A packaging plant needs a low driverless vehicle with a roller top. It takes one open tote from a line's conveyor and hands it to another, on either side. The plant's own technicians run the vehicles and the plant pays for every repair, so wearing parts must be within reach of hand tools, and one person must be able to move a dead vehicle.

Totes are 590 mm long and 350 to 430 mm wide, and travel lengthwise; the vehicle adapts to their width by itself. Station conveyors carry at 410 ± 5 mm above the floor. Their first roller lies 470 mm from the vehicle's centre line and may overhang it; their legs stand 550 mm from that line. The route is a 30 mm magnetic tape. Floor chargers have sprung brushes 23 mm high, 54 mm apart. Floors are dusty, with thresholds, and cartons sometimes leak. People share the aisles, so ISO 3691-4 applies.

The maker builds packaging machinery. No mould above 5,000 euros pays back, and its deburring tumbler takes parts up to 300 mm.

| Target | Value |
|---|---|
| Yearly volume | 150 |
| Payload, tote included | 50 kg |
| Travel speed | at least 1 m/s |
| Supply and rated power | 48 V, 500 W |
| Running time at rated power | at least 1 h |
| Hand-over of a tote | 3 s at most |
| Width | 1,100 mm at most |
| Circle for turning on the spot | 1,600 mm at most |
| Ramp | 5% |
| Threshold | 5 mm |
| Force of powered parts on a finger | 150 N at most |
| Empty mass | 120 kg at most |
| Factory cost | 12,000 euros at most |

The designer's answer:

## What the route and the tote ask

I plan on 100 kg empty, so 150 kg loaded. A 5% ramp with 2% rolling drag takes 150 × 9.81 × 0.07 = 103 N. Speeding up at 1 m/s² takes 150 N more. As the worst wheel load I take half the loaded weight, about 750 N, with half of that sideways in a skid.

The last deck roller lies 232 mm from the centre line and the station's first at 470 mm. The gap of 238 mm is less than half the tote's 570 mm foot (285 mm), so a tote whose weight centres within 285 - 238 = 47 mm of its middle always rests on one side or the other.

## Main choices

| Question | Taken | Rejected | Reason |
|---|---|---|---|
| Wheels | two driven at mid-length, four castors | one steered drive wheel in front, fixed wheels 312 mm behind the middle | the second sweeps about 1,750 mm, the first 1,350 mm |
| Roller drive | one motor roller in each bank of five, round belts to the rest | gearmotor and chain below | only 45 mm lie between rollers and tray; ten motor rollers would cost more |
| Tote width | two rails on one right- and left-hand screw | a motor for each rail | a second motor and driver, which must keep step |
| Front sensing | two laser scanners | one behind a slot in the nose | its ±55° misses the pods' width until about 300 mm ahead |
| Skin | vacuum-formed ABS | injection moulding | a mould for a hood 727 mm wide breaks the 5,000 euro limit |

The second scanner hangs upside down through the floor pan and looks about 40 mm above the floor, under chin and skirts. The castors stand wide apart at ±390 mm, so the sides bulge into pods over their swivel circles.

## Keeping the drive wheels on the floor

Six wheels on a rigid frame would lose grip at a threshold, so each drive slides on two 16 mm rods with ±15 mm of travel. Two 6 N/mm springs, squeezed from 84 to 59 mm, press it down with 2 × 6 × 25 = 300 N. With the drive's own 6 kg, the wheel load is about 360 N.

Each rod runs in two ball bushes 63 mm apart. At 750 N and 375 N sideways a bush carries (375 × 247 + 750 × 53) / (2 × 63) = 1,050 N, against 1,180 N static. One milled block holds all four bushes, so their bores stay in line.

An M8 rod limits the drop. Its nut, run down through the side hatch, lifts the wheel, and a dead vehicle rolls on its castors. On the level one person keeps it moving with about 150 × 9.81 × 0.02 = 29 N.

## Torque at the wheel, and load past the reducer

| Axis | Needs | Has |
|---|---|---|
| Drive wheel, 150 mm | 3.9 N m on the ramp, 5.6 more to speed up | 12 N m rated, 36 peak |
| Parking brake, at the wheel | 2.8 N m on the ramp | 1 × 21 = 21 N m |
| Roller bank | 25 N at 5% drag | 1.3 / 0.019 = 68 N |
| Rail screw | 100 N when the tote pushes in a 2 m/s² stop | 0.22 N m; 100 N drives it back with about 0.08 N m |

A 200 W motor and a 21:1 planetary reducer turn each wheel. A stock reducer is cheap, but I don't hang the wheel on its shaft. That shaft only enters a hollow axle, which runs in two 6005 bearings. The outer one sees about 3.3 kN in the worst skid, against roughly 6.5 kN static.

## A deck with moving rails

The rollers' tops stand at 413 mm and the 12 mm deck plate at 410 mm. Both ends are bevelled down to 403 mm, so a tote from a station at 405 mm rides up.

The rails stand on prongs in slots and open from 314 to 478 mm. Two pins stop the prongs 25 mm from the slots' ends, the finger gap of ISO 13854. The Tr8 × 8 screw gives one blocked rail 2π × 0.22 × 0.71 / 0.008 = 123 N. The rails therefore guide a tote and don't clamp it.

The screw's pull would bend the 8 mm carrier by about 7 mm between its shafts. A flat stiffener under it makes an angle and brings that to about 0.25 mm.

A steel deck plate would weigh 13 kg more and use most of the mass reserve, so it is aluminium.

## Pieces at 150 a year

| Pieces | Material | Process and what it asks |
|---|---|---|
| Beams, uprights | mild steel S235 | sawn 40 × 3 tube, welded; rivet nuts, as the wall is thin for threads |
| Top straps, castor pads, spring seats, floor pan | mild steel S235 | laser-cut, welded; pan bent |
| Hood, sides, trim | ABS, 3 mm | formed and routed; 12° draft in the tray |
| Nose blocks, seam laps | ABS | printed |
| Hatches, tail panel and door, brackets, battery tray | aluminium 5052-H32 | laser-cut; bends at one thickness inside |
| Deck plate, bars, rails, carriers, stiffeners, nose and equipment plates | aluminium 6061-T6 | laser-cut, drilled; deck bevels routed |
| Axle housings, guide blocks, posts, shaft supports | aluminium 6061-T6 | milled |
| Hubs, spacers | aluminium 6061-T6 | turned |
| Wheel axles | steel C45 | turned |
| Guide rods, slide shafts | hardened shaft steel | turned to length; guide rods tapped |
| Hood standoffs | brass | turned |
| Springs; post collars | spring steel; EPDM | coiled; cut |

Aluminium plates too long for the tumbler get a 0.3 mm edge break on the router wherever a hand meets them.

## Bought parts and wiring

Motors, reducers, brakes, castors, bearings, rollers, screw, scanners, drivers, safety controller and the 48 V, 20 Ah battery are bought.

Sixteen cables pass one split entry frame in the control plate; the drives' cables hang free below it. Looms run in clips along the top straps. Six deck cables end in one 24-pole plug. Breaker, fuses and deck card stand behind the tail door. Spills leave the hood's tray through two drain hoses, and rubber collars seal it round the posts.

## Building and repairing it

The frame is welded first. Then the castors go on, the guide blocks go in from above and the bench-built drives from below. The side brackets are screwed to the frame before the sides are bonded to them, so the glue takes up weld errors. Hood and deck follow, then the tail door and the hatches.

- Wheel: four hatch screws, the nut that lifts it off the floor, then five M6.
- Slave roller: its axle is sprung, so it lifts out through the deck once the guide rails above it are unscrewed.
- Motor roller: its hexagon ends lie under the deck plate, so the deck comes off first, then its rail carriers and bars are unscrewed.
- Battery: slides out at the tail on its tray.
- Whole deck: one plug and four M8 screws.

## Check against the brief

| Target | Verdict |
|---|---|
| 150 a year | met in the choice of processes: no hard moulds |
| 50 kg | calculated for wheel bearings, ball bushes and roller drive; the whole load path is to be tested |
| 1 m/s | met: 143 rpm gives 1.12 m/s |
| 48 V, 500 W | met: about 160 W for the wheels on the ramp (103 N × 1.12 m/s and losses), 24 × 4 = 96 W for the controls and 24 × 4.5 = 108 W for the deck |
| 1 h | met: 960 Wh × 0.8 / 500 W = 1.5 h |
| Hand-over in 3 s | open: handing out, 0.53 m at 0.3 m/s is 1.8 s, plus starting. Taking in, 0.47 + 0.295 = 0.765 m is 2.6 s, plus starting and stopping, if the station runs as fast; the plant must give its speed, and the sum be finished with it. The rails move at 20 mm/s, so they must be set on the way |
| Width 1,100 mm | met: 976 mm, and with side edges less than 976 + 2 × 62 = 1,100 mm, where they would touch the stations' legs |
| Turning circle 1,600 mm | met: about 1,350 mm |
| 5% ramp | met: the low scanner's field ends short of the slope, as below; needs a friction of 0.2 at the ramp's foot, where both wheels hang 8 mm low |
| 5 mm threshold | clearance is enough, 16 mm at the lowest point, and springs at 720 N stay under the 863 N sprung weight; climbing a sharp edge from standstill needs a friction of about 0.4, to be tested on a dusty floor |
| 150 N on a finger | met at the rails: 123 N; not yet shown at the rollers, which could pull 4.8 / 0.019 = 253 N when starting, so their drivers cap the torque at the rated 1.3 N m. Both banks together then pull 2 × 1.3 / 0.019 = 137 N, to be measured on a held tote, as a tenth more torque would pass the limit and call for a lower cap, and a tote starts a little more slowly |
| 120 kg | about 100 kg estimated; to be weighed |
| 12,000 euros | not costed, so the parts list must be priced before release; served by formed skins, stock reducers, belt-driven rollers and laser-cut plate |
| Totes 350 to 430 mm wide | met: 314 to 478 mm |
| Stations at 410 ± 5 mm | bevel reaches 403 mm; to be tested with a full tote |
| Tape and charger | sensor 30 mm above the tape; pads 18 mm above the floor, 54 mm apart |
| ISO 3691-4 | missed until the sides are guarded, as below; then to be tested |

The model doesn't have the contact edges that the sides need before release.

Trade-offs I accept, save for the unguarded sides:

- A 2 m/s² stop needs 300 N from 720 N of wheel load, a friction of 0.42. The stop, about 0.44 m, must be proved on dusty floor and down the ramp. At a friction of 0.3 only 720 × 0.3 - 74 = 142 N slow 150 kg down the ramp, and the stop grows to about 0.8 m. A field of 0.65 m, which leaves 0.21 m for the scanners' allowance after a 0.44 m stop, would then be too short. The scanner behind the slot needs 0.8 + 0.21 = 1.01 m and has 1.05 m, to be lengthened if a longer stop is measured, though the vehicle then halts for people farther off. The low scanner's field ends at 0.5 m: when the front castors, 0.23 m behind the nose, reach a ramp's foot, its plane meets the slope 0.04 / 0.05 - 0.23 = 0.57 m ahead.
- If both wheels rise about 11 mm, an empty vehicle's castors unload.
- The rail screw doesn't lock. With the power cut, a tote or a hand can push the rails.
- The deck's slots stay open, which is why the rail drive is weak.
- The scanners look forward only. Astern the vehicle is held to 0.2 m/s behind a contact edge. In a turn on the spot the tail swings sideways unseen, so the wheels are held to 0.1 m/s there and the tail's corners to 0.1 × 675 / 350 = 0.19 m/s. That doesn't guard a person beside the vehicle, so before release both sides need contact edges too. Still to be worked out is how these run round the pods' flanks, which can strike a leg between the pods, and yet let the hatches open. They must give by more than the vehicle's stop, and of the 62 mm left to the stations' legs they must leave free as much as the vehicle strays from its tape. If there is no room for both, the turn must be slower still.
- Stations must keep their first roller at the brief's 470 mm from the centre line, as a wider gap could let a tote loaded at one end tip into it. Even at 470 mm a tote dips if its weight centres more than 47 mm off its middle. The plant must say how unevenly totes are loaded; if it is more than that, the gap needs a support in between.

design.py (build123d, millimetres) builds the pieces and their assembly, and ends with product, the parts list, where each made piece names the folder of its shop programs. Its other words: bodies: what moves as one, the first standing still; joins: how the copies of a body hold; joints: a tree, each at 0 in the pose drawn; stops: copies that meet at the end of a range; couples: gears, screws, belts and cables; rolls: how it runs on the floor; springs: their two ends; cables: drawn only; order: each copy with the way it comes from, and how far; show: about six seconds of the product at work; along: threaded on before the wire is fixed; carries: the load of its use; yearly: how many are made in a year; spec: the ratings, loads, sizes and flows of such a product; drives: what moves each axis; tools: tool points with their payload. Part 1 of 4:

FILE: design.py
import functools
import math

from build123d import *


SKIN = 3  # wall after forming
BOND = 0.15  # glue line
SEAM_X, SEAM_GAP = 364, 1  # where the red hood meets the black sides
SHOULDER_X, SIDE_X, POD_X = 408, 444, 488
SKIRT_Z, CHIN_Z = 70, 54  # lower edge at the corners and in the middle of the nose
TAIL_Y = 478
# Lengthwise sections (y, z) from the chin over the top to the tail, and the stations of their points along the curve
NOSE_MIDDLE = [(-507, 20), (-500, 145), (-480, 216), (-416, 305), (-338, 367), (-235, 386), (-100, 388), (75, 385), (250, 382), (400, 383), (520, 388)]
NOSE_EDGE = [(-481, 20), (-475, 145), (-459, 212), (-407, 287), (-337, 337), (-231, 363), (-100, 367), (75, 367), (250, 366), (400, 369), (520, 384)]
SHOULDER = [(-466, 20), (-461, 145), (-446, 207), (-397, 278), (-328, 325), (-227, 353), (-100, 360), (75, 361), (250, 360), (400, 362), (520, 369)]
CREASE = [(-445, 20), (-441, 145), (-424, 199), (-376, 264), (-314, 304), (-218, 334), (-100, 348), (75, 351), (250, 352), (400, 353), (520, 354)]
STATIONS = [0, 125, 192, 282, 365, 473, 603, 778, 953, 1103, 1224]
WELL_X, WELL_FRONT, WELL_REAR, WELL_Z = 334, -320, 446, 330  # the tray under the deck
WELL_R, WELL_DRAFT, WELL_ROOT, WELL_LIP = 25, 12, 6, 16
PODS = [(-316, 117, 246), (310, 104, 242)]  # middle, half length and top of the castor pods
POD_TAPER, POD_RISE, POD_NOTCH_DEEP, POD_BLEND = 29, 26, 61, 10  # the pods' lower edges rise toward nose and tail; their roots flow into the side
TRIM_T = 3
TRIM_TOP = [(0, 113), (65, 121), (148, 148), (230, 177), (310, 203)]  # half of the V, (x, z)
TRIM_FOOT = [(0, 96), (70, 101), (148, 112), (230, 126), (310, 139)]
TRIM_CORNER = 3
BUCK_HOLES, BUCK_HOLE = [(-290, 182), (290, 182)], 5.5  # under the V: they hold the hood while it is routed
SLOT_X, SLOT_LOW, SLOT_END, SLOT_TOP = 72, 112, 124, 132  # the scanner's slot above the V: open, as a safety scanner bears no second window
SONAR_X, SONAR_Y, SONAR_Z, SONAR_TURN, SONAR_PITCH, SONAR_HOLE = 273, -491, 81, 6, 28, 11  # the transducers' faces lie flush with the skin
SONAR_D, SONAR_REACH, SONAR_SCREWS = 10, 20, 60
NOSE_BLOCK_W, NOSE_BLOCK_H, NOSE_BLOCK_FOOT, NOSE_BLOCK_L, CHIN_SCREW_Y = 74, 38, 14, 36, -464
LAP_STATION, LAP_W, LAP_L, LAP_DEEP = 3, 44, 110, 28  # under the seam, where the nose turns into the top
HATCH_Y, HATCH_FOOT, HATCH_TOP, HATCH_R, HATCH_T, HATCH_GAP = 190, 44, 256, 5, 3, 1.5  # service hatch of the drive wheel
HATCH_LAP, HATCH_BAND, HATCH_FRAME_T = 22, 14, 3  # its frame, inside the opening and behind the side
HATCH_SCREW_Y, HATCH_SCREW_Z, HATCH_HOLE = 180, (86, 240), 5  # it guards the wheel, so it takes a key to open
BRACKET_T, BRACKET_W, BRACKET_DROP, BRACKET_HOLES = 4, 40, 40, (10, 30)
SIDE_BRACKET_L, SIDE_BRACKET_Y, TAIL_BRACKET_L, TAIL_BRACKET_EYE = 180, 150, 113, 27
TAIL_T, TAIL_EDGE_Z, TAIL_MIDDLE_Z = 3, 373, 381
DOORWAY_X, DOORWAY_LOW, DOORWAY_TOP = 211, 56, 305  # to the battery, the breaker, the fuses and the deck card
DOOR_LAP, DOOR_LOW, DOOR_SCREWS_Z = 22, 60, (110, 275)
PANEL_HOLE, PANEL_KEYWAY, PANEL_KEYWAY_TO = 22.3, 3.2, 24.1  # IEC 60947-5-1 cut-out for 22 mm devices
STOP_AT, ISOLATOR_AT = [(310, 295), (-310, 295)], (-300, 215)  # (x, z) on the tail
KEY_AT, RESET_AT, LAMP_AT, RELEASE_AT = (275, 225), (330, 225), (275, 165), (330, 165)
EDGE_Z, EDGE_W, EDGE_H, EDGE_MITRE_X, EDGE_TIP = 41, 28, 70, 395, (440, 465)  # one contact edge round the tail, 30 beyond all else
EDGE_SCREWS_X, EDGE_OUTER_X, TAIL_FOOT_X = (-180, -60, 60, 180), 310, 335
VENTS, VENT_PITCH, VENT_W, VENT_H, VENT_Z = 15, 16, 6, 50, 240

# ---- Frame: welded square tube ----
TUBE, TUBE_WALL, TUBE_R, VENT_HOLE = 40, 3, 5, 5
RIVET_HOLE, RIVET_HEAD = 7, 1  # M5 blind rivet nuts: the tube's wall is too thin for a thread
UPRIGHT_NUTS = (-35, 35)  # from an upright's middle; in the front ones the holes are only vents
LADDER_Z = 154  # middle of the beams
LADDER_TOP = LADDER_Z + TUBE / 2
RIVET_TOP = LADDER_TOP + RIVET_HEAD
BEAM_X, CROSS_Y, CROSS_L = 248, 312, 860
SIDE_BEAM_L, MIDDLE_BEAM_L, UPRIGHT_L = 2 * CROSS_Y - TUBE, 2 * BEAM_X - TUBE, 135
STRAP_T, STRAP_W, STRAP_FRONT, STRAP_REAR, STRAP_EAR = 8, 52, -338, 402, 54
STRAP_TOP = LADDER_TOP + UPRIGHT_L + STRAP_T
HOOD_SCREWS_Y, HOOD_STANDOFF, HOOD_HOLE, HOOD_WASHER = (-235, 0, 235), 10, 10, (5.3, 20, 1.2)
STANDOFF_FLATS, STANDOFF_STUD, STANDOFF_TAP, STANDOFF_RELIEF, STANDOFF_EDGE = 17, 8, 8.5, (3.8, 2), 0.6  # the hood lies on 170 mm2 of the hexagon
SPIGOT_D, SPIGOT_H = 8, SKIN + 0.1  # screw and washer tighten on the standoff's spigot, not on the plastic
CLIP_D, CLIP_T, CLIP_REACH, CLIP_SCREW_X, CLIPS_Y = 18, 1.4, 17, 228, (-90, 60, 200, 345)  # P-clips carry the looms beside the top straps
PLATE_T = 6  # castor pads and spring seats
PAD_L, PAD_W = 110, 92
CASTOR_X, CASTOR_H, CASTOR_D, CASTOR_TRAIL, CASTOR_BOLTS = 390, 128, 100, 38, (60, 80)
PAN_T, PAN_Z, PAN_FRONT, PAN_REAR = 2, 55, -415, 473
PAN_HIGH, PAN_LOW, PAN_LAP_Y, PAN_RELIEF = 160, 100, 280, 8  # tops of its walls
PAN_FLANGE, PAN_FLANGE_X = EDGE_Z - EDGE_W / 2, 195  # the rear flange points down, so that the battery slides out over it
BAY_Y, BAY_X = 55, 45  # cut-outs for the drives
NOSE_PLATE_T, NOSE_PLATE_X, NOSE_PLATE_END, NOSE_PLATE_TIP, NOSE_PLATE_BACK = 10, 345, -475, -502, -410
NOSE_BAY = [(95, -375), (65, -416)]  # half of the recess in its rear edge, round the chin scanner
NOSE_SCREWS_X, NOSE_SCREWS_Y = (-190, -115, 115, 190), -395
SCANNER, SCANNER_H, SCANNER_Y, SCANNER_PITCH, SCANNER_SOCKET = (80, 80, 50), 95, -459, 60, (47, 28)  # looks through the slot, 55 degrees to each side
# A second scanner hangs upside down through the pan. Its plane lies 40 above the floor, under chin and skirts: it sees 85 degrees to each side, past both front corners
CHIN_SCANNER, CHIN_SCANNER_H, CHIN_SCANNER_Y, CHIN_SCANNER_Z, CHIN_SCANNER_NOTCH = (80, 80, 44), 86, -376, 102, 76
HANGER_T, HANGER_W, HANGER_LEG, HANGER_END, HANGER_SCREW_PITCH = 2, 36, 45, 70, (118, 18)  # its bracket
TAPE_SENSOR, TAPE_AT, TAPE_PITCH, TAPE_LEAD_X = (160, 30, 25), (0, -277), 140, 52  # behind the chin scanner's field
READER_AT, READER_PITCH, MARKER_AT, MARKER_PITCH, LEAD_HOLE = (0, -222), 70, (150, -150), 40, 12
CHARGER_AT, CHARGER_PITCH, PAD_X = (-130, -190), 100, 27  # under the pan: the vehicle drives forward onto the station's sprung brushes, and forward off them
CHARGER, CHARGER_RAMP, CHARGING_PAD = (124, 112, 37), (34, 12), (40, 30, 4)  # the pads lie 18 above the floor; brushes 23 high ride up either ramp, and all else in their lanes is 27 high or more

# ---- Drive wheels and their suspension ----
WHEEL_D, WHEEL_W, WHEEL_X, RIM_D = 150, 40, 350, 126
AXLE_Z = WHEEL_D / 2
RIM_BORE, WEB_AT, WEB_T, WEB_HOLES, WEB_HOLE = 112, 4, 10, 82, 20
WHEEL_SCREWS, WHEEL_PCD, WHEEL_PILOT = 5, 44, 28
HOUSING_X, HOUSING_T, HOUSING_W, HOUSING_LOW, HOUSING_HIGH, HOUSING_EAR, HOUSING_EAR_Z = 272, 50, 80, 40, 44, 85, 4  # heights from the axle
HOUSING_LIP, HOUSING_LIP_D, HOUSING_CORNER, HOUSING_ROOT = 3, 42, 6, 9
MAIN_BEARING = (25, 47, 12, 32)  # 6005: bore, outside, width, inner ring's shoulder
SPACER_L, AXLE_SPACER_BORE = 10, 25.1  # between the bearings one spacer parts the outer rings and one, as long, the inner rings
TYRE_GRIP = 0.09
AXLE_X, AXLE_SEAT, AXLE_COLLAR, AXLE_FLANGE, AXLE_L = 281, 38, 45, 53, 60  # steps from its inner end
AXLE_COLLAR_D, AXLE_FLANGE_D, AXLE_RELIEF_D, AXLE_GRIP = 31, 58, 20, 28
CIRCLIP_D, CIRCLIP_SLOT, CIRCLIP_AT = 23.9, 1.3, 4  # DIN 471 25 x 1.2
SHAFT_D, KEY_W, KEY_L, KEYWAY_TO = 14, 5, 20, 9.3  # DIN 6885 key 5 x 5
FLANGE, FLANGE_PCD, FLANGE_PILOT, PILOT_H = 60, 70, 50, 3  # 60 mm servo flange
REDUCER_L, MOTOR_L, BRAKE_L, BRAKE_PCD, ENCODER_PITCH, RATIO = 80, 85, 34, 48, 28, 21
BRAKE_FLANGE_T = 5  # the brake's disc rubs on this steel flange, not on the motor's aluminium end shield
MOTOR_X = HOUSING_X - REDUCER_L
BRAKE_X = MOTOR_X - MOTOR_L
BRAKE_DISC_X = BRAKE_X - BRAKE_FLANGE_T
TRAVEL = 15  # each way
ROD_X, ROD_Y, ROD_D, ROD_SEAT, ROD_L, ROD_TAP = HOUSING_X + HOUSING_T / 2, 65, 16, 30, 208, 18  # the rods end 10 under the hood when the steel stop meets
ROD_Z = AXLE_Z + HOUSING_HIGH - ROD_SEAT
SPRING_D, SPRING_WIRE, SPRING_COILS, SPRING_FREE, SPRING_L, SPRING_POCKET = 30, 3, 7, 84, 59, 4  # 6 N/mm: 300 N on each wheel
SPRING_Z = AXLE_Z + HOUSING_HIGH - SPRING_POCKET
SEAT_L, SEAT_IN, SEAT_OUT = 196, 59, 30  # from the rods' line
ROD_BUSH = (16, 28, 37)
GUIDE_L, GUIDE_W, GUIDE_H, GUIDE_GAP, GUIDE_BRIDGE, GUIDE_ROOT = 184, 40, 100, 90, 14, 4  # one block holds all four in line
GUIDE_Z, GUIDE_SCREWS, GUIDE_TAP, GUIDE_DOWEL_Y, KEEPER_Y, KEEPER_TAP = LADDER_TOP + PLATE_T, (26, 168), 16, 43, 85, 12
LIFT_Y, LIFT_L, LIFT_TAP = 31, 120, 12  # an M8 rod limits the drop; its nut, run down through the hatch, lifts the wheel so that a dead vehicle rolls on its castors
RISE_STOP_L = 35  # a long nut locks that rod, and meets the spring seat when the bump stop has given 5
SLIDE_BUSH = (12, 21, 57, 42, 32)  # long flanged ball bush: shaft, body, length, flange, screw circle
BUSH_FLANGE_T, BUSH_SINK = 6, 4

# ---- Battery and control plate ----
BATTERY, BATTERY_Y, BATTERY_SOCKET = (340, 384, 70), 256, (-110, 176)  # flat: it slides out at the tail on its tray, under the rear cross beam
TRAY_T, TRAY_L, TRAY_RIM, HOLDER_W, HOLDER_T, HOLDER_X, HOLDER_Y, HOLDER_PITCH = 2, 416, 25, 70, 2, 193, 378, 40
FOAM, FOAM_GAP, FOAM_X = (30, 60, 5), 3.5, 148  # squeezed by 30 %, close to the strap's legs
CONTROL_T, CONTROL_X, CONTROL_FRONT, CONTROL_REAR = 6, 212, -330, 18
CONTROL_TOP = RIVET_TOP + CONTROL_T
CONTROL_SCREWS = [(x, y) for y in (-CROSS_Y, 0) for x in (-120, 120)]
DRIVER_AT, DRIVER_PITCH = [(165, -70), (-165, -70)], 110
CONTACTOR_AT, CONTACTOR_PITCH = [(160, -190), (160, -250)], 56
CONVERTER_AT, CONVERTER_PITCH = (-160, -225), 100
RESISTOR, RESISTOR_AT, RESISTOR_PITCH, RESISTOR_PLUGS = (22, 34, 15), (108, -220), 46, {"a": (0, -10), "b": (0, 10)}
DIN_X, DIN_Y, DIN_L, DIN_PITCH = -12, -262, 216, 190  # top-hat rail 35 x 7.5, EN 60715
CONTROL_HOLE_AT = (0, -165)
ENTRY, ENTRY_HOLES = (146, 58, 14), (124, 40)  # the frame that grips the cables over that hole
ENTRY_WAYS = {"charge": (-8, -10, 8), "scanner": (8, -10, 6), "reader": (-14, 10, 5), "tape": (0, 10, 5), "marker": (14, 10, 4), "chin scanner": (0, 0, 6)}  # x, y, cable
ENTRY_WAYS |= {f"{hand} {name}": (s * x, y, d) for hand, s in (("left", 1), ("right", -1))
               for name, (x, y, d) in {"motor": (49, -10, 7), "hall": (37, -10, 5), "encoder": (22, -10, 5), "brake": (42, 10, 4), "sonar": (28, 10, 4)}.items()}
BOARD_T, BOARD_STANDOFF, BOARD_HOLE = 1.6, 10, 3.2
CONTROLLER, CONTROLLER_Y, CONTROLLER_HOLES = (160, 100), -65, (150, 90)
CONTROLLER_PLUGS = {name: (14 * k - 56, -42) for k, name in enumerate(["supply", "right brake", "right sonar", "reader", "tape", "marker", "left sonar", "left brake", "radio"])}
CONTROLLER_PLUGS |= {name: (x, 42) for name, x in {"right driver": -58, "battery": -43, "safety": -23, "panel": 2, "charge": 24, "deck": 41, "left driver": 58}.items()}
DRIVER, CONTACTOR, CONVERTER, PLUG_H = (70, 96, 34), (40, 42, 50), (74, 88, 32), 8
DRIVER_PLUGS = {"supply": (15, 36), "link": (-15, 36), "bus": (-16, 12), "safe": (16, 12), "encoder": (-16, -12), "speed": (16, -12), "hall": (-16, -36), "motor": (16, -36)}
CONTACTOR_PLUGS, CONVERTER_PLUGS = {"in": (-12, 10), "out": (12, 10), "coil": (-12, -12), "mirror": (12, -12)}, {"in": (0, -30), "out": (0, 30)}
MODULES = {"charger": (-100, 36, 84, 66), "terminals": (-56, 50, 72, 46), "protector": (-23.5, 13, 80, 80), "radio": (-5, 22, 80, 70),
           "relay": (41, 68, 96, 90), "precharge": (85, 18, 84, 70)}  # x on the rail, width, length, height
POWER_Y, POWER_Z, POWER_H = CROSS_Y + TUBE / 2 + RIVET_HEAD, 238, 116  # an upright plate behind the tail door holds all that is reset, changed or unplugged
POWER_FACE = POWER_Y + CONTROL_T
SHORT_RAIL_X, SHORT_RAIL_L, SHORT_RAIL_PITCH, DECK_CONVERTER_X, CARD_X = -126, 96, 80, -36, 92
POWER_MODULES = {"breaker": (-153, 36, 84, 72), "fuses": (-107.5, 53, 80, 62)}
CARD, CARD_HOLES = (170, 60), (160, 50)
CARD_PLUGS = {"supply": (-66, 6), "bus": (-50, 6), "right roller": (62, 6), "left roller": (-62, -22), "left eye": (-44, -24), "home": (-30, -24), "stepper": (46, -24), "right eye": (64, -24)}

# ---- Roller deck ----
DECK_W, DECK_L, DECK_T, DECK_R, DECK_Z = 700, 660, 12, 20, 410
DECK_UNDER = DECK_Z - DECK_T
DECK_SINK = 1  # the four M8 heads lie below the face
BEVEL_DEEP, BEVEL_ANGLE, BEVEL_Y, BEVEL_R = 7, 20, 260, 6  # lead-in at both ends, for a tote from a conveyor that stands low
POST_Y, POST_W, POST_L, POST_R, POST_DOWEL = 300, 60, 30, 14, 17
POST_H = DECK_UNDER - STRAP_TOP
ROLLERS, ROLLER_D, ROLLER_L, ROLLER_PITCH, BANK_X, ROLLER_Z = 5, 38, 532, 43.5, 145, 394  # two banks; the middle roller of each has the motor
ROLLER_OFFSETS = [(k - (ROLLERS - 1) / 2) * ROLLER_PITCH for k in range(ROLLERS)]
WINDOW_CLEAR = 2.5
TUBE_BORE, CAP_L, HEAD_L, CAP_R = 35.6, 15, 52, 3
GROOVES, GROOVE_R, BELT_D, BELT_PITCH_D = (14, 30), 2.2, 4, 33  # from the roller's rear end
ROLLER_AXLE_D, HEX_AF = 8, 11.1  # the motor roller has the trade's 7/16 inch hexagon
ROLLER_END_PLAY = 0.5  # at each shoulder: the rollers are ordered 1 shorter than the room between the bars and in the deck's windows
BAR_Y, BAR_T, BAR_X, BAR_H, BAR_HUMP_X, BAR_HUMP_Z, BAR_SCREWS_X = 275, 10, 250, 24, 44, 347, (-210, -167, -123, -80, 80, 123, 167, 210)
NOTCH_LEAD = 1.5
HEX_POCKET_W, HEX_POCKET_Y, HEX_POCKET_DEEP, HEX_POCKET_R = 15, 286, 3, 4.5
SLIDE_X, SLIDE_Z, SLIDE_D, SLIDE_L = 300, 370, 12, 622  # shafts on which the rails slide
SUPPORT_W, SUPPORT_T, SUPPORT_H, SUPPORT_PITCH, SUPPORT_SLIT, SUPPORT_CLAMP = 28, 20, 49, 16, 1.5, 13
SUPPORT_Y = (SLIDE_L - SUPPORT_T) / 2
TONGUE_W, TONGUE_TIP, PRONG_SLOT, SLOT_NEAR, SLOT_FAR = 29, 265, 14, 138, 278
RAIL_Y, RAIL_T, RAIL_L, RAIL_H, RAIL_Z, RAIL_CORNER, RAIL_SCREW_Z = 196, 6, 670, 66, 416, 8, 442
FINGER_GAP = 25  # ISO 13854: the prongs stop this far from both ends of their slots
CARRIER_T, CARRIER_LOW, CARRIER_HIGH, CARRIER_END, PRONG_W, PRONG_TOP = 8, 346, 372, 394, 11, 452
RAIL_TRAVEL = (SLOT_NEAR + FINGER_GAP - RAIL_Y - RAIL_T, SLOT_FAR - FINGER_GAP - RAIL_Y - RAIL_T - CARRIER_T)
RAIL_STOP_D, RAIL_STOP_L, RAIL_STOP_X, RAIL_STOP_DEEP = 8, 40, -20, 8  # two pins hang from the deck in the front carrier's way
STIFFENER, STIFFENER_SCREWS_X, STIFFENER_TAP = (650, 40, 6), (-270, -160, -40, 40, 160, 270), 12  # makes an angle of the carrier, so that its bushes aren't cocked
PRONG_X = (TONGUE_W + PRONG_SLOT) / 2
STEPPER_L, STEPPER_PITCH, STEPPER_PILOT, LEAD, LEAD_D, NUT_D, NUT_PCD = 60, 31, 22, 8, 8, 10.2, 16  # NEMA 17 face
LEAD_END_D, THRUST_PILOT, THRUST_FLANGE, THRUST_T, THRUST_PCD = 5, 20, 26, 6, 26  # the screw's ends lie under the thread's root, so both nuts run off; FK5 support
HOME_AT, EYE_AT = (33, 360), [(268, 22), (-268, 22)]  # rail home switch (x, z) and tote sensors (x, y)
SOCKET_AT, SOCKET_D, SOCKET_BACK, SOCKET_H, COUPLING_D, COUPLING_Z, DECK_PLUG_H = (CARD_X, 400), 32, 20, 18, 30, 8, 42  # one plug in the hood's tray parts the deck from the body
SOCKET_WAYS = {"left roller": (7, 4, 5), "left eye": (7, -4, 4), "home": (0, 8, 3), "stepper": (0, -8, 6), "right eye": (-7, -4, 4), "right roller": (-7, 4, 5)}  # x, y, cable
DRAIN_AT, DRAIN_D, HOSE_D, HOSE_L, COLLAR_W, COLLAR_T = (290, 200), 16, 10, 250, 3.5, 3  # spills leave the tray by two hoses; rubber collars close it round the posts

# ---- Load ----
TOTE, TOTE_AT = (590, 365, 186), (4, 22)
TOTE_Z = ROLLER_Z + ROLLER_D / 2
LINER_Z = 582
CARTON, CARTON_AT, CARTON_TURN, CARTON_LEAN, CARTON_SHIFT = (138, 100, 55), (-162, -62), 13, 30, 5
CARTON_WALL, LID_SEAM = 2, 1.2
BIG_CARTON, BIG_CARTON_AT, BIG_CARTON_TURN = (132, 55, 135), (-170, 70), 18

EDGE_BREAK = 0.3  # on cut edges that a hand meets; too small to draw

LOW = (Align.CENTER, Align.CENTER, Align.MIN)
HIGH = (Align.CENTER, Align.CENTER, Align.MAX)
CORNER = (Align.MIN, Align.MIN, Align.MIN)
PITCH = {3: 0.5, 4: 0.7, 5: 0.8, 6: 1, 8: 1.25}
CLEAR = {3: 3.4, 4: 4.5, 5: 5.5, 6: 6.6, 8: 9}
CLINCH_HOLE = {4: 5.4, 5: 6.4, 6: 8.7}
SIDES = (1, -1)  # left, right
ENDS = (-1, 1)  # front, rear


def circle_of(pcd, count, start=45):
    return [(pcd / 2 * math.cos(math.radians(start + 360 * k / count)), pcd / 2 * math.sin(math.radians(start + 360 * k / count))) for k in range(count)]


def grid_of(dx, dy, x=0, y=0):
    return [(x + i * dx / 2, y + j * dy / 2) for j in (-1, 1) for i in (-1, 1)]


def pair_x(at, pitch):
    return [(at[0] - pitch / 2, at[1]), (at[0] + pitch / 2, at[1])]


def pair_y(at, pitch):
    return [(at[0], at[1] - pitch / 2), (at[0], at[1] + pitch / 2)]


def blind_tap(d, deep):
    """The room of a blind thread below z = 0, with its tap drill going two pitches deeper."""
    core, end = (d - PITCH[d]) / 2, deep + 2 * PITCH[d]
    with BuildPart(mode=Mode.PRIVATE) as hole:
        with BuildSketch(Plane.XZ):
            Polygon((0, 0), (0, -end - 0.6 * core), (core, -end), (core, -deep), (d / 2, -deep), (d / 2, 0), align=None)
        revolve(axis=Axis.Z)
    return hole.part


def folded(points, thickness, plane):
    """The section of a sheet bent at an inside radius of one thickness, from its middle line."""
    with BuildSketch(plane, mode=Mode.PRIVATE) as section:
        with BuildLine():
            FilletPolyline(*points, radius=1.5 * thickness)
        trace(line_width=thickness)
    return section.sketch


# ================================ Skin ================================
def lengthwise(points):
    return Edge.make_spline([Vector(*p) for p in points], parameters=STATIONS)


def inset(points, by):
    """The same section, moved inward."""
    curve = lengthwise(points)
    ways = [curve.tangent_at(Vector(*p)) for p in points]
    return [(y + by * w.Y, z - by * w.X) for (y, z), w in zip(points, ways)]


def profile(x, points, tail=None):
    """A closed section at x; tail: y of its rear edge at the top and at the floor."""
    with BuildSketch(Plane.YZ.offset(x), mode=Mode.PRIVATE) as sketch:
        with BuildLine():
            add(lengthwise(points))
            Polyline(points[-1], (points[-1][0] + 20, 0), (points[0][0], 0), points[0])
        make_face()
        if tail:
            Polygon((tail[0], 400), (tail[1], 0), (600, 0), (600, 400), align=None, mode=Mode.SUBTRACT)
            fillet(sketch.vertices().sort_by(Axis.Y)[-1], 12)
    return sketch.sketch


def arch(x, y, half, top):
    with BuildSketch(Plane.YZ.offset(x), mode=Mode.PRIVATE) as sketch:
        with BuildLine():
            Polyline((y - half, top - half), (y - half, -10), (y + half, -10), (y + half, top - half))
            ThreePointArc((y + half, top - half), (y, top), (y - half, top - half))
        make_face()
    return sketch.sketch


@functools.cache
def side_body(wall=0):
    """The left side as one solid, or its inside."""
    with BuildPart(mode=Mode.PRIVATE) as body:
        if wall:
            add(side_body())
            offset(amount=-wall)
        else:
            loft([profile(SEAM_X - 12, inset(NOSE_EDGE, -0.5), (TAIL_Y + 2, TAIL_Y + 3)), profile(SHOULDER_X, SHOULDER, (470, 446)), profile(SIDE_X, CREASE, (454, 402))])
            fillet([e for e in body.faces().sort_by(Axis.X)[-1].edges() if e.center().Z > 21], 10)
            for y, half, top in PODS:
                with BuildPart() as pod:
                    loft([arch((3 * SIDE_X - POD_X) / 2, y, half + POD_TAPER / 2, top + POD_TAPER / 2), arch(POD_X, y, half - POD_TAPER, top - POD_TAPER)])
                    fillet([e for e in pod.faces().sort_by(Axis.X)[-1].edges() if e.center().Z > 1], 16)
            split(bisect_by=Plane.XY.offset(40))
            proud = [f for f in body.faces() if f.bounding_box().max.X > SIDE_X + 5]
            of_pods, of_side = ([e for f in body.faces() if (f in proud) == which for e in f.edges()] for which in (True, False))
            fillet([e for e in body.edges() if e in of_pods and e in of_side and e.center().Z > 41], POD_BLEND)
    return body.part


@functools.cache
def nose_body(wall):
    """The crowned nose and top as one solid, a wall's depth under the surface; it runs on past the seams."""
    reach = SEAM_X + 46
    edge = [tuple(m + (e - m) * (reach / SEAM_X) ** 2 for m, e in zip(*pair)) for pair in zip(NOSE_MIDDLE, NOSE_EDGE)]
    with BuildPart(mode=Mode.PRIVATE) as body:
        loft([profile(x, inset(points, wall)) for x, points in ((-reach, edge), (0, NOSE_MIDDLE), (reach, edge))])
    return body.part


@functools.cache
def hood_body(wall):
    grow = wall * math.tan(math.radians(45 - WELL_DRAFT / 2))
    with BuildPart(mode=Mode.PRIVATE) as body:
        add(nose_body(wall))
        with BuildPart(mode=Mode.SUBTRACT) as well:
            with BuildSketch(Plane.XY.offset(WELL_Z - wall)):
                with Locations((0, (WELL_FRONT + WELL_REAR) / 2)):
                    RectangleRounded(2 * (WELL_X + grow), WELL_REAR - WELL_FRONT + 2 * grow, WELL_R + grow)
            extrude(amount=80, taper=-WELL_DRAFT)
            fillet(well.faces().sort_by(Axis.Z)[0].edges(), WELL_ROOT + wall)
        fillet(max(body.faces(), key=lambda f: len(f.inner_wires())).inner_wires()[0].edges(), WELL_LIP - wall)
    return body.part


def both_halves(half):
    return [(-x, z) for x, z in half[:0:-1]] + half


def chin_line():
    return Edge.make_three_point_arc((-SEAM_X, SKIRT_Z), (0, CHIN_Z), (SEAM_X, SKIRT_Z))


def post_opening():
    with BuildSketch(mode=Mode.PRIVATE) as sketch:
        RectangleRounded(POST_W + 2, POST_L + 2, POST_R + 1)
    return sketch.sketch


def chin_outline():
    """What is routed off the nose's lower edge, seen from the front."""
    with BuildSketch(mode=Mode.PRIVATE) as sketch:
        with BuildLine():
            add(chin_line())
            Polyline((SEAM_X, SKIRT_Z), (SEAM_X, 0), (-SEAM_X, 0), (-SEAM_X, SKIRT_Z))
        make_face()
    return sketch.sketch


def slot_outline():
    with BuildSketch(mode=Mode.PRIVATE) as sketch:
        with BuildLine():
            ThreePointArc((-SLOT_X, SLOT_END), (0, SLOT_TOP), (SLOT_X, SLOT_END))
            Polyline((SLOT_X, SLOT_END), (SLOT_X, SLOT_LOW), (-SLOT_X, SLOT_LOW), (-SLOT_X, SLOT_END))
        make_face()
        fillet(sketch.vertices(), 4)
    return sketch.sketch


def trim_outline():
    with BuildSketch(mode=Mode.PRIVATE) as sketch:
        with BuildLine():
            top, foot = Spline(*both_halves(TRIM_TOP)), Spline(*both_halves(TRIM_FOOT))
            Line(top @ 0, foot @ 0)
            Line(top @ 1, foot @ 1)
        make_face()
        fillet(sketch.vertices(), TRIM_CORNER)
    return sketch.sketch


def hatch_outline(grow=0):
    """Seen from the side, as (y, z)."""
    with BuildSketch(mode=Mode.PRIVATE) as sketch:
        with Locations((0, (HATCH_FOOT + HATCH_TOP) / 2)):
            RectangleRounded(2 * (HATCH_Y + grow), HATCH_TOP - HATCH_FOOT + 2 * grow, HATCH_R + grow)
    return sketch.sketch


def pod_notch(y, half):
    """What is routed off a pod's lower edge, seen from the side, as (y, z); it runs out below the skirt."""
    e, run_out = math.copysign(1, y), SKIRT_Z - POD_RISE
    inner, corner, outer = y - e * (half - 4), y + e * (half - POD_TAPER), y + e * half
    with BuildSketch(mode=Mode.PRIVATE) as sketch:
        corners = [(inner, SKIRT_Z), (corner, SKIRT_Z + POD_RISE), (2 * outer - corner, run_out), (inner, run_out)]
        Polygon(*corners[::-round(e)], align=None)
        fillet(sketch.vertices(), 10)
    return sketch.sketch


POSTS = [(s * BEAM_X, e * POST_Y) for e in ENDS for s in SIDES]
HOOD_SCREWS = [(s * BEAM_X, y) for s in SIDES for y in HOOD_SCREWS_Y]
SONAR_HOLES = [p for s in SIDES for p in pair_x((s * SONAR_X, SONAR_Z), SONAR_PITCH)]
DRAINS = [(s * DRAIN_AT[0], s * DRAIN_AT[1]) for s in SIDES]
FRONT = Plane.XZ.offset(430)  # behind the nose, looking forward


def make_hood():
    with BuildPart() as hood:
        add(hood_body(0))
        add(hood_body(SKIN), mode=Mode.SUBTRACT)
        with Locations((0, TAIL_Y, CHIN_Z)):
            Box(2 * SEAM_X - SEAM_GAP, 1100, 400, align=(Align.CENTER, Align.MAX, Align.MIN), mode=Mode.INTERSECT)
        with BuildSketch(FRONT):
            add([chin_outline(), slot_outline()])
            with Locations(*SONAR_HOLES):
                Circle(SONAR_HOLE / 2)
            with Locations(*BUCK_HOLES):
                Circle(BUCK_HOLE / 2)
        extrude(amount=100, mode=Mode.SUBTRACT)
        with BuildSketch(Plane.XY.offset(WELL_Z + 1)):
            with Locations(*POSTS):
                add(post_opening())
            with Locations(*HOOD_SCREWS):  # wide, as the plastic grows with heat
                Circle(HOOD_HOLE / 2)
            with Locations(SOCKET_AT):
                Circle(SOCKET_D / 2 + 0.25)
            with Locations(*DRAINS):
                Circle(DRAIN_D / 2 + 0.25)
        extrude(amount=-SKIN - 2, mode=Mode.SUBTRACT)
    return hood.part


@functools.cache
def make_left_side():
    with BuildPart() as side:
        add(side_body())
        add(side_body(SKIN), mode=Mode.SUBTRACT)
        split(bisect_by=Plane.XY.offset(SKIRT_Z))
        split(bisect_by=Plane.YZ.offset(SEAM_X + SEAM_GAP / 2))
        with BuildSketch(Plane.YZ.offset(SIDE_X)):
            add(hatch_outline(HATCH_GAP))
        extrude(amount=10, both=True, mode=Mode.SUBTRACT)
        with BuildSketch(Plane.YZ.offset(POD_X + 1)):
            add([pod_notch(y, half) for y, half, top in PODS])
        extrude(amount=-POD_NOTCH_DEEP, mode=Mode.SUBTRACT)
    return side.part


def make_right_side():
    return mirror(make_left_side(), Plane.YZ)


def make_trim():
    with BuildPart() as trim:
        with BuildSketch(FRONT):
            add(trim_outline())
        extrude(amount=100)
        add(nose_body(-BOND - TRIM_T), mode=Mode.INTERSECT)
        add(nose_body(-BOND), mode=Mode.SUBTRACT)
    return trim.part


def sonar_place(s):
    """Between the faces of the two transducers, which look toward -y."""
    return Pos(s * SONAR_X, SONAR_Y, SONAR_Z) * Rot(0, 0, s * SONAR_TURN)


def make_left_nose_block():  # carries a sonar, whose transducers place it in the hood's holes; bonded there and screwed to the nose plate
    bore = SONAR_D / 2 + 0.15
    with BuildPart() as block:
        with Locations(sonar_place(1) * Pos(0, 0, PAN_Z - SONAR_Z)):
            Box(NOSE_BLOCK_W, SONAR_REACH - 0.1, NOSE_BLOCK_H, align=(Align.CENTER, Align.MIN, Align.MIN))  # the sonar bears on the inserts
            Box(NOSE_BLOCK_W / 2, NOSE_BLOCK_L, NOSE_BLOCK_FOOT, align=(Align.CENTER, Align.MIN, Align.MIN))
        add(nose_body(SKIN + BOND / 2), mode=Mode.INTERSECT)
        with Locations(sonar_place(1) * Pos(0, SONAR_REACH) * Rot(-90, 0, 0)):
            with Locations(*pair_x((0, 0), SONAR_PITCH)):
                Hole(bore)
                Box(bore, bore, 3 * SONAR_REACH, rotation=(0, 0, -135), align=(Align.MIN, Align.MIN, Align.CENTER), mode=Mode.SUBTRACT)  # a pointed roof prints without support
            with Locations(*pair_x((0, 0), SONAR_SCREWS)):
                Hole(2.5, 9)  # for M4 heat-set inserts
        with Locations((SONAR_X, CHIN_SCREW_Y, PAN_Z)):
            Cylinder(3, 11, align=LOW, mode=Mode.SUBTRACT)  # for an M5 heat-set insert
    return block.part


def make_right_nose_block():
    return mirror(make_left_nose_block(), Plane.YZ)


def lap_plane(s):
    """On the seam, looking out of the skin."""
    at = Vector(*NOSE_EDGE[LAP_STATION])
    way = lengthwise(NOSE_EDGE).tangent_at(at)
    return Plane((s * SEAM_X, at.X, at.Y), (1, 0, 0), (0, -way.Y, way.X))


def make_left_seam_lap():  # bonded under the side's edge; the hood's edge lies on it, flush with the side
    with BuildPart() as lap:
        for align, inside in ((Align.MAX, nose_body(SKIN)), (Align.MIN, side_body(SKIN))):
            with BuildPart():
                Box(LAP_W / 2, LAP_L, LAP_DEEP, align=(align, Align.CENTER, Align.MAX))
                add(Pos(0, 0, -BOND / 2) * Location(lap_plane(1)).inverse() * inside, mode=Mode.INTERSECT)
    return lap.part


def make_right_seam_lap():
    return mirror(make_left_seam_lap(), Plane.YZ)


HATCH_SCREWS = [(e * HATCH_SCREW_Y, z) for z in HATCH_SCREW_Z for e in ENDS]


def make_hatch():  # the inner face lies on z = 0
    with BuildPart() as hatch:
        extrude(hatch_outline(), amount=HATCH_T)
        with Locations(*[(y, z, HATCH_T) for y, z in HATCH_SCREWS]):
            CounterSinkHole(HATCH_HOLE / 2, 4.5, counter_sink_angle=90)
    return hatch.part


def make_hatch_frame():
    with BuildPart() as frame:
        with BuildSketch() as outline:
            with Locations((0, SKIRT_Z + 2)):
                Rectangle(2 * (HATCH_Y + HATCH_BAND), HATCH_TOP + HATCH_BAND - SKIRT_Z, align=(Align.CENTER, Align.MIN))
                Rectangle(2 * (HATCH_Y - HATCH_LAP), HATCH_TOP - HATCH_BAND - SKIRT_Z, align=(Align.CENTER, Align.MIN), mode=Mode.SUBTRACT)
            fillet(outline.vertices(), 5)
            with Locations(*HATCH_SCREWS):
                Circle(CLINCH_HOLE[4] / 2, mode=Mode.SUBTRACT)
        extrude(amount=-HATCH_FRAME_T)
    return frame.part


def bracket(length):
    """An angle whose long leg lies on z = 0 and whose short leg hangs down with its outer face on x = 0."""
    with BuildPart() as angle:
        extrude(folded([(-length, BRACKET_T / 2), (-BRACKET_T / 2, BRACKET_T / 2), (-BRACKET_T / 2, BRACKET_T - BRACKET_DROP)], BRACKET_T, Plane.XZ), amount=BRACKET_W / 2, both=True)
        with Locations(*[(h - length, 0) for h in BRACKET_HOLES]):
            Hole(CLEAR[6] / 2)  # wide, to even out the seams
    return angle.part


def make_side_bracket():
    return bracket(SIDE_BRACKET_L)


def make_tail_bracket():
    with BuildPart() as angle:
        add(bracket(TAIL_BRACKET_L))
        with Locations(Plane.YZ), Locations((0, BRACKET_T - TAIL_BRACKET_EYE)):
            Hole(CLINCH_HOLE[5] / 2, BRACKET_T)
    return angle.part


TAIL_SCREWS = [(s * BEAM_X, STRAP_TOP + BRACKET_T - TAIL_BRACKET_EYE) for s in SIDES]
EDGE_SCREWS, EDGE_OUTER_SCREWS, EDGE_LEAD = [(x, EDGE_Z) for x in EDGE_SCREWS_X], pair_x((0, EDGE_Z), 2 * EDGE_OUTER_X), (260, EDGE_Z)
DOOR_SCREWS = [(s * (DOORWAY_X + DOOR_LAP / 2), z) for z in DOOR_SCREWS_Z for s in SIDES]
PANEL_DEVICES = {"Stop": (STOP_AT, 50), "Key": ([KEY_AT], 44), "Reset": ([RESET_AT], 44), "Lamp": ([LAMP_AT], 44), "Release": ([RELEASE_AT], 44), "Isolator": ([ISOLATOR_AT], 64)}  # places, depth


def make_tail_panel():
    half = [(SEAM_X - SEAM_GAP, TAIL_EDGE_Z), (SEAM_X - SEAM_GAP, SKIRT_Z), (TAIL_FOOT_X, SKIRT_Z), (TAIL_FOOT_X, PAN_FLANGE)]
    with BuildPart() as panel:
        with BuildSketch() as outline:
            with BuildLine():
                ThreePointArc((-half[0][0], TAIL_EDGE_Z), (0, TAIL_MIDDLE_Z), half[0])
                Polyline(*half, *[(-x, z) for x, z in half[::-1]])
            make_face()
            fillet(outline.vertices(), 3)
            with Locations((0, DOORWAY_LOW)):
                RectangleRounded(2 * DOORWAY_X, DOORWAY_TOP - DOORWAY_LOW, 2, align=(Align.CENTER, Align.MIN), mode=Mode.SUBTRACT)
            with Locations(*[at for places, depth in PANEL_DEVICES.values() for at in places]):
                Circle(PANEL_HOLE / 2, mode=Mode.SUBTRACT)
                Rectangle(PANEL_KEYWAY, PANEL_KEYWAY_TO - PANEL_HOLE / 2, align=(Align.CENTER, Align.MIN), mode=Mode.SUBTRACT)
            for places, d in ((TAIL_SCREWS + EDGE_SCREWS + EDGE_OUTER_SCREWS, CLEAR[5]), (DOOR_SCREWS, CLINCH_HOLE[5]), ([EDGE_LEAD], LEAD_HOLE)):
                with Locations(*places):
                    Circle(d / 2, mode=Mode.SUBTRACT)
        extrude(amount=-TAIL_T)
    return panel.part


def make_tail_door():
    with BuildPart() as door:
        with BuildSketch():
            with Locations((0, DOOR_LOW)):
                RectangleRounded(2 * (DOORWAY_X + DOOR_LAP), DOORWAY_TOP + DOOR_LAP / 2 - DOOR_LOW, 6, align=(Align.CENTER, Align.MIN))
            with Locations(*DOOR_SCREWS):
                Circle(CLEAR[5] / 2, mode=Mode.SUBTRACT)
            with Locations((0, VENT_Z)), GridLocations(VENT_PITCH, 0, VENTS, 1):
                SlotOverall(VENT_H, VENT_W, rotation=90, mode=Mode.SUBTRACT)
        extrude(amount=TAIL_T)
    return door.part


def make_post_collar():
    with BuildPart() as collar:
        with BuildSketch():
            RectangleRounded(POST_W + 2 * COLLAR_W, POST_L + 2 * COLLAR_W, POST_R + COLLAR_W)
            RectangleRounded(POST_W - 0.6, POST_L - 0.6, POST_R - 0.3, mode=Mode.SUBTRACT)
        extrude(amount=COLLAR_T)
    return collar.part


def make_hood_standoff():  # its foot lies on z = 0
    with BuildPart() as part:
        with BuildSketch():
            RegularPolygon(STANDOFF_FLATS / 2, 6, major_radius=False)
        extrude(amount=HOOD_STANDOFF)
        Cylinder(SPIGOT_D / 2, HOOD_STANDOFF + SPIGOT_H, align=LOW)
        Cylinder(STANDOFF_RELIEF[0] / 2, STANDOFF_RELIEF[1], align=HIGH)
        with Locations((0, 0, -STANDOFF_RELIEF[1])):
            Cylinder(2.5, STANDOFF_STUD - STANDOFF_RELIEF[1], align=HIGH)
        chamfer(ends_of(part, -STANDOFF_STUD, HOOD_STANDOFF + SPIGOT_H), STANDOFF_EDGE)
        with Locations((0, 0, HOOD_STANDOFF + SPIGOT_H)):
            add(blind_tap(5, STANDOFF_TAP), mode=Mode.SUBTRACT)
    return part.part


# ================================ Frame ================================
POD_BRACKET_X = [POD_X - SKIN - BOND - SIDE_BRACKET_L + h for h in BRACKET_HOLES]
TOP_BRACKET_X = [SIDE_X - SKIN - BOND - SIDE_BRACKET_L + h for h in BRACKET_HOLES]
TAIL_BRACKET_Y = [PAN_REAR - TAIL_BRACKET_L + h for h in BRACKET_HOLES]
CONTROL_NUTS_X = sorted({x for x, y in CONTROL_SCREWS})
CROSS_NUTS_X = CONTROL_NUTS_X + [s * x for s in SIDES for x in POD_BRACKET_X]


def beam(length, nuts=(), vent=None):
    """Square tube along x, with holes for rivet nuts in its top wall and a vent in its bottom wall."""
    with BuildPart() as tube:
        with BuildSketch(Plane.YZ):
            RectangleRounded(TUBE, TUBE, TUBE_R)
            RectangleRounded(TUBE - 2 * TUBE_WALL, TUBE - 2 * TUBE_WALL, TUBE_R - TUBE_WALL, mode=Mode.SUBTRACT)
        extrude(amount=length / 2, both=True)
        for x in nuts:
            with Locations((x, 0, 0)):
                Cylinder(RIVET_HOLE / 2, TUBE, align=LOW, mode=Mode.SUBTRACT)
        if vent is not None:
            with Locations((vent, 0, 0)):
                Cylinder(VENT_HOLE / 2, TUBE, align=HIGH, mode=Mode.SUBTRACT)
    return tube.part


def make_cross_beam():
    return beam(CROSS_L, CROSS_NUTS_X)


def make_side_beam():
    return beam(SIDE_BEAM_L, vent=0)


def make_middle_beam():
    return beam(MIDDLE_BEAM_L, CONTROL_NUTS_X, vent=0)


def make_upright():
    return beam(UPRIGHT_L, UPRIGHT_NUTS)


STRAP_TAPS = [(0, y) for y in (*HOOD_SCREWS_Y, *TAIL_BRACKET_Y)] + [(x - BEAM_X, e * SIDE_BRACKET_Y) for e in ENDS for x in TOP_BRACKET_X] + [(CLIP_SCREW_X - BEAM_X, y) for y in CLIPS_Y]


def make_top_strap():  # carries the deck posts, the hood and the upper brackets; the right one is turned over
    with BuildPart() as strap:
        with BuildSketch() as outline:
            with Locations((0, (STRAP_FRONT + STRAP_REAR) / 2)):
                Rectangle(STRAP_W, STRAP_REAR - STRAP_FRONT)
            with Locations(*[(0, e * SIDE_BRACKET_Y) for e in ENDS]):
                Rectangle(STRAP_EAR, BRACKET_W, align=(Align.MIN, Align.CENTER))
            fillet(outline.vertices(), 6)
        extrude(amount=STRAP_T / 2, both=True)
        with Locations(*STRAP_TAPS):
            Hole(2.5)
        with Locations(*[(0, e * POST_Y) for e in ENDS]):
            Hole(4)
        with Locations(*[(POST_DOWEL, e * POST_Y) for e in ENDS]):
            Hole(3.1)
    return strap.part


def make_castor_pad():
    with BuildPart() as pad:
        with BuildSketch():
            RectangleRounded(PAD_W, PAD_L, 8)
        extrude(amount=PLATE_T)
        with Locations(*grid_of(*CASTOR_BOLTS)):
            Hole(CLEAR[8] / 2)
    return pad.part


GUIDE_BORES, GUIDE_TAPS, GUIDE_DOWELS, KEEPERS = pair_y((0, 0), 2 * ROD_Y), grid_of(*GUIDE_SCREWS), pair_y((0, 0), 2 * GUIDE_DOWEL_Y), pair_y((0, 0), 2 * KEEPER_Y)


def make_spring_seat():
    with BuildPart() as seat:
        with BuildSketch():
            with Locations(((SEAT_OUT - SEAT_IN) / 2, 0)):
                RectangleRounded(SEAT_IN + SEAT_OUT, SEAT_L, 8)
        extrude(amount=PLATE_T)
        for places, d in ((GUIDE_BORES, ROD_D + 3), (GUIDE_TAPS, CLEAR[6]), (GUIDE_DOWELS, 6.2), ([(0, 0)], CLEAR[8]), ([(0, LIFT_Y)], CLEAR[8] + 1)):
            with Locations(*places):
                Hole(d / 2)
    return seat.part


PAN_X = BEAM_X - TUBE / 2
HOLDER_SCREWS = grid_of(2 * HOLDER_X, HOLDER_PITCH, 0, HOLDER_Y)
FLOOR_SENSOR_SCREWS, CHARGER_SCREWS = pair_x(READER_AT, READER_PITCH) + pair_x(MARKER_AT, MARKER_PITCH) + pair_x(TAPE_AT, TAPE_PITCH), pair_x(CHARGER_AT, CHARGER_PITCH)
HANGER_SCREWS, TAPE_LEAD = grid_of(*HANGER_SCREW_PITCH, 0, CHIN_SCANNER_Y), (TAPE_LEAD_X, TAPE_AT[1])
PAN_HOLES = [(HOLDER_SCREWS, CLINCH_HOLE[6]), (HANGER_SCREWS, CLINCH_HOLE[5]), ([(x, NOSE_SCREWS_Y) for x in NOSE_SCREWS_X], CLEAR[6]), (FLOOR_SENSOR_SCREWS, CLEAR[4]), (CHARGER_SCREWS, CLEAR[5]),
             ([READER_AT, MARKER_AT, TAPE_LEAD], LEAD_HOLE), ([CHARGER_AT], 18)]  # the last clears the charging plate's own strain relief


def scanner_notch():
    """In the pan's front edge."""
    with BuildSketch(mode=Mode.PRIVATE) as sketch:
        SlotCenterPoint((0, PAN_FRONT), (0, CHIN_SCANNER_Y), CHIN_SCANNER_NOTCH)
    return sketch.sketch


def make_floor_pan():  # the underside lies on z = 0
    high, low, mid = PAN_HIGH - PAN_Z, PAN_LOW - PAN_Z, PAN_T / 2
    with BuildPart() as pan:
        section = folded([(mid - PAN_X, high), (mid - PAN_X, mid), (PAN_X - mid, mid), (PAN_X - mid, high)], PAN_T, Plane.XZ.offset(-PAN_FRONT))
        extrude(section, amount=PAN_REAR - PAN_RELIEF - PAN_FRONT, dir=(0, 1, 0))
        flange = folded([(PAN_REAR - 2 * PAN_RELIEF, mid), (PAN_REAR - mid, mid), (PAN_REAR - mid, PAN_FLANGE - PAN_Z)], PAN_T, Plane.YZ)
        extrude(flange, amount=PAN_FLANGE_X, both=True)
        for e in ENDS:  # the walls pass under the cross beams
            with Locations((0, e * (PAN_LAP_Y + 92.5), low)):
                Box(3 * PAN_X, 185, high, align=LOW, mode=Mode.SUBTRACT)
        with BuildSketch(Plane.XY.offset(-1)):
            with Locations(*[(s * (BAY_X + PAN_X / 2 + 10), 0) for s in SIDES]):
                RectangleRounded(PAN_X + 20, 2 * BAY_Y, 10)
            add(scanner_notch())
            for places, d in PAN_HOLES:
                with Locations(*places):
                    Circle(d / 2)
        extrude(amount=high + 2, mode=Mode.SUBTRACT)
        with Locations(Plane.XZ.offset(PAN_T - PAN_REAR)), Locations(*[(x, z - PAN_Z) for x, z in EDGE_SCREWS]):
            Hole(CLEAR[5] / 2, PAN_T)
    return pan.part


CHIN_SCREWS, NOSE_SCREWS = pair_x((0, CHIN_SCREW_Y), 2 * SONAR_X), [(x, NOSE_SCREWS_Y) for x in NOSE_SCREWS_X]
SCANNER_SCREWS = pair_x((0, SCANNER_Y), SCANNER_PITCH)
NOSE_PLATE_SINKS = [(SCANNER_SCREWS, 4), (CHIN_SCREWS, 5)]  # places and thread; no head may hang into the chin scanner's plane

def make_nose_plate():  # the underside lies on z = 0
    half = [(NOSE_PLATE_X, NOSE_PLATE_END), (NOSE_PLATE_X, NOSE_PLATE_BACK), (PAN_X + 30, NOSE_PLATE_BACK), (PAN_X - 10, NOSE_BAY[0][1]), *NOSE_BAY]
    with BuildPart() as plate:
        with BuildSketch() as outline:
            with BuildLine():
                ThreePointArc((-NOSE_PLATE_X, NOSE_PLATE_END), (0, NOSE_PLATE_TIP), half[0])
                Polyline(*half, *[(-x, y) for x, y in half[::-1]])
            make_face()
            fillet(outline.vertices(), 15)
        extrude(amount=NOSE_PLATE_T, dir=(0, 0, 1))
        with Locations(*NOSE_SCREWS):
            Hole(3)
        for places, d in NOSE_PLATE_SINKS:
            with Locations(*[Plane((x, y, 0), z_dir=(0, 0, -1)) for x, y in places]):
                CounterSinkHole(CLEAR[d] / 2, 1.125 * d, counter_sink_angle=90)
    return plate.part


HANGER_LINE = [(HANGER_END, HANGER_T / 2), (HANGER_LEG, HANGER_T / 2), (HANGER_LEG, CHIN_SCANNER_Z - PAN_Z - PAN_T + HANGER_T / 2)]


def make_scanner_bracket():  # its feet lie on z = 0
    with BuildPart() as hanger:
        extrude(folded(HANGER_LINE + [(-x, z) for x, z in HANGER_LINE[::-1]], HANGER_T, Plane.XZ), amount=HANGER_W / 2, both=True)
        for places, d in ((grid_of(*HANGER_SCREW_PITCH), CLEAR[5]), (pair_x((0, 0), SCANNER_PITCH), CLEAR[4])):
            with Locations(*places):
                Hole(d / 2)
    return hanger.part


def make_battery_tray():
    half, mid = BATTERY[1] / 2 + 2.5 * TRAY_T, TRAY_T / 2
    with BuildPart() as tray:
        extrude(folded([(-half, TRAY_RIM), (-half, mid), (half, mid), (half, TRAY_RIM)], TRAY_T, Plane.YZ), amount=TRAY_L / 2, both=True)
        with Locations(*grid_of(2 * HOLDER_X, HOLDER_PITCH, 0, HOLDER_Y - BATTERY_Y)):
            Hole(CLEAR[6] / 2)
    return tray.part


HOLDER_LINE = [(TRAY_L / 2, HOLDER_T / 2), (BATTERY[0] / 2 + 1.5 * HOLDER_T, HOLDER_T / 2), (BATTERY[0] / 2 + 1.5 * HOLDER_T, BATTERY[2] + FOAM_GAP + HOLDER_T / 2)]


def make_battery_strap():
    with BuildPart() as strap:
        extrude(folded(HOLDER_LINE + [(-x, z) for x, z in HOLDER_LINE[::-1]], HOLDER_T, Plane.XZ), amount=HOLDER_W / 2, both=True)
        with Locations(*grid_of(2 * HOLDER_X, HOLDER_PITCH)):
            Hole(CLEAR[6] / 2)
    return strap.part


UNIT_SCREWS = [p for at in DRIVER_AT for p in pair_y(at, DRIVER_PITCH)] + [p for at in CONTACTOR_AT for p in pair_x(at, CONTACTOR_PITCH)] + pair_y(CONVERTER_AT, CONVERTER_PITCH)
UNIT_SCREWS += pair_y(RESISTOR_AT, RESISTOR_PITCH)
DIN_SCREWS = pair_x((DIN_X, DIN_Y), DIN_PITCH)
ENTRY_SCREWS = grid_of(*ENTRY_HOLES, *CONTROL_HOLE_AT)
CONTROLLER_POSTS = grid_of(*CONTROLLER_HOLES, 0, CONTROLLER_Y)


def make_control_plate():  # also the drivers' heat sink
    with BuildPart() as plate:
        with BuildSketch():
            with Locations((0, (CONTROL_FRONT + CONTROL_REAR) / 2)):
                RectangleRounded(2 * CONTROL_X, CONTROL_REAR - CONTROL_FRONT, 10)
            with Locations(CONTROL_HOLE_AT):
                SlotOverall(120, 40, mode=Mode.SUBTRACT)  # cable way
        extrude(amount=CONTROL_T)
        for places, d in ((CONTROL_SCREWS, CLEAR[5]), (UNIT_SCREWS + DIN_SCREWS + ENTRY_SCREWS, 4), (CONTROLLER_POSTS, 3)):
            with Locations(*places):
                Hole(d / 2)
    return plate.part


POWER_SCREWS = [(s * BEAM_X, LADDER_TOP + UPRIGHT_L / 2 + z) for s in SIDES for z in UPRIGHT_NUTS]
SHORT_RAIL_SCREWS, DECK_CONVERTER_SCREWS, CARD_POSTS = pair_x((SHORT_RAIL_X, POWER_Z), SHORT_RAIL_PITCH), pair_y((DECK_CONVERTER_X, POWER_Z), CONVERTER_PITCH), grid_of(*CARD_HOLES, CARD_X, POWER_Z)


def make_power_plate():  # drawn as (x, height above the floor); also the deck converter's heat sink
    with BuildPart() as plate:
        with BuildSketch():
            with Locations((0, POWER_Z)):
                RectangleRounded(2 * BEAM_X + 24, POWER_H, 10)
        extrude(amount=-CONTROL_T)
        for places, d in ((POWER_SCREWS, CLEAR[6]), (SHORT_RAIL_SCREWS + DECK_CONVERTER_SCREWS, 4), (CARD_POSTS, 3)):
            with Locations(*places):
                Hole(d / 2)
    return plate.part


def circuit_board(size, holes):
    with BuildPart() as board:
        with BuildSketch():
            Rectangle(*size)
            with Locations(*grid_of(*holes)):
                Circle(BOARD_HOLE / 2, mode=Mode.SUBTRACT)
        extrude(amount=BOARD_T)
    return board.part


def make_controller_board():
    return circuit_board(CONTROLLER, CONTROLLER_HOLES)


def make_deck_card():
    return circuit_board(CARD, CARD_HOLES)


# ================================ Drive ================================
def housing_outline():
    half = [(HOUSING_W / 2, -HOUSING_LOW), (HOUSING_W / 2, HOUSING_EAR_Z), (HOUSING_EAR, HOUSING_EAR_Z), (HOUSING_EAR, HOUSING_HIGH)]
    with BuildSketch(mode=Mode.PRIVATE) as outline:
        Polygon(*half, *[(-x, y) for x, y in half[::-1]], align=None)
        roots = lambda v: abs(abs(v.X) - HOUSING_W / 2) + abs(v.Y - HOUSING_EAR_Z) < 0.1
        corners = [v for v in outline.vertices() if not roots(v)]
        fillet(corners, HOUSING_CORNER)
        fillet([v for v in outline.vertices() if roots(v)], HOUSING_ROOT)
    return outline.sketch


REDUCER_SCREW_SINK = 7


def make_axle_housing():  # the reducer's face lies on z = 0, the wheel is at +z, y is up
    with BuildPart() as housing:
        extrude(housing_outline(), amount=HOUSING_T)
        Cylinder(HOUSING_LIP_D / 2, HOUSING_T, align=LOW, mode=Mode.SUBTRACT)
        Cylinder(MAIN_BEARING[1] / 2, HOUSING_T - HOUSING_LIP, align=LOW, mode=Mode.SUBTRACT)
        Cylinder(FLANGE_PILOT / 2, PILOT_H, align=LOW, mode=Mode.SUBTRACT)
        Cone(FLANGE_PILOT / 2 + 0.5, FLANGE_PILOT / 2, 0.5, align=LOW, mode=Mode.SUBTRACT)
        with Locations((0, 0, PILOT_H)):
            Cone(MAIN_BEARING[1] / 2 + 0.5, MAIN_BEARING[1] / 2, 0.5, align=LOW, mode=Mode.SUBTRACT)
        with Locations(*[(x, y, HOUSING_T) for x, y in circle_of(FLANGE_PCD, 4)]):
            CounterBoreHole(CLEAR[5] / 2, 5, REDUCER_SCREW_SINK)
        with Locations(*[Plane((e * ROD_Y, HOUSING_HIGH, HOUSING_T / 2), z_dir=(0, 1, 0)) for e in ENDS]):
            CounterBoreHole(CLEAR[8] / 2, ROD_D / 2, ROD_SEAT)
            Hole(SPRING_D / 2 + 0.5, SPRING_POCKET)
            with Locations((0, 0, -SPRING_POCKET)):
                Cone(ROD_D / 2, ROD_D / 2 + 0.5, 0.5, align=HIGH, mode=Mode.SUBTRACT)
        with Locations(Plane((LIFT_Y, HOUSING_HIGH, HOUSING_T / 2), z_dir=(0, 1, 0))):
            add(blind_tap(8, LIFT_TAP), mode=Mode.SUBTRACT)
    return housing.part


def ends_of(part, *heights):
    return [e for e in part.edges().filter_by(GeomType.CIRCLE) if any(abs(e.center().Z - z) < 1e-4 for z in heights)]


def make_bearing_spacer():
    with BuildPart() as spacer:
        Cylinder(MAIN_BEARING[1] / 2 - 0.05, SPACER_L, align=LOW)
        chamfer(ends_of(spacer, 0, SPACER_L), 0.3)
        Hole(HOUSING_LIP_D / 2)
    return spacer.part
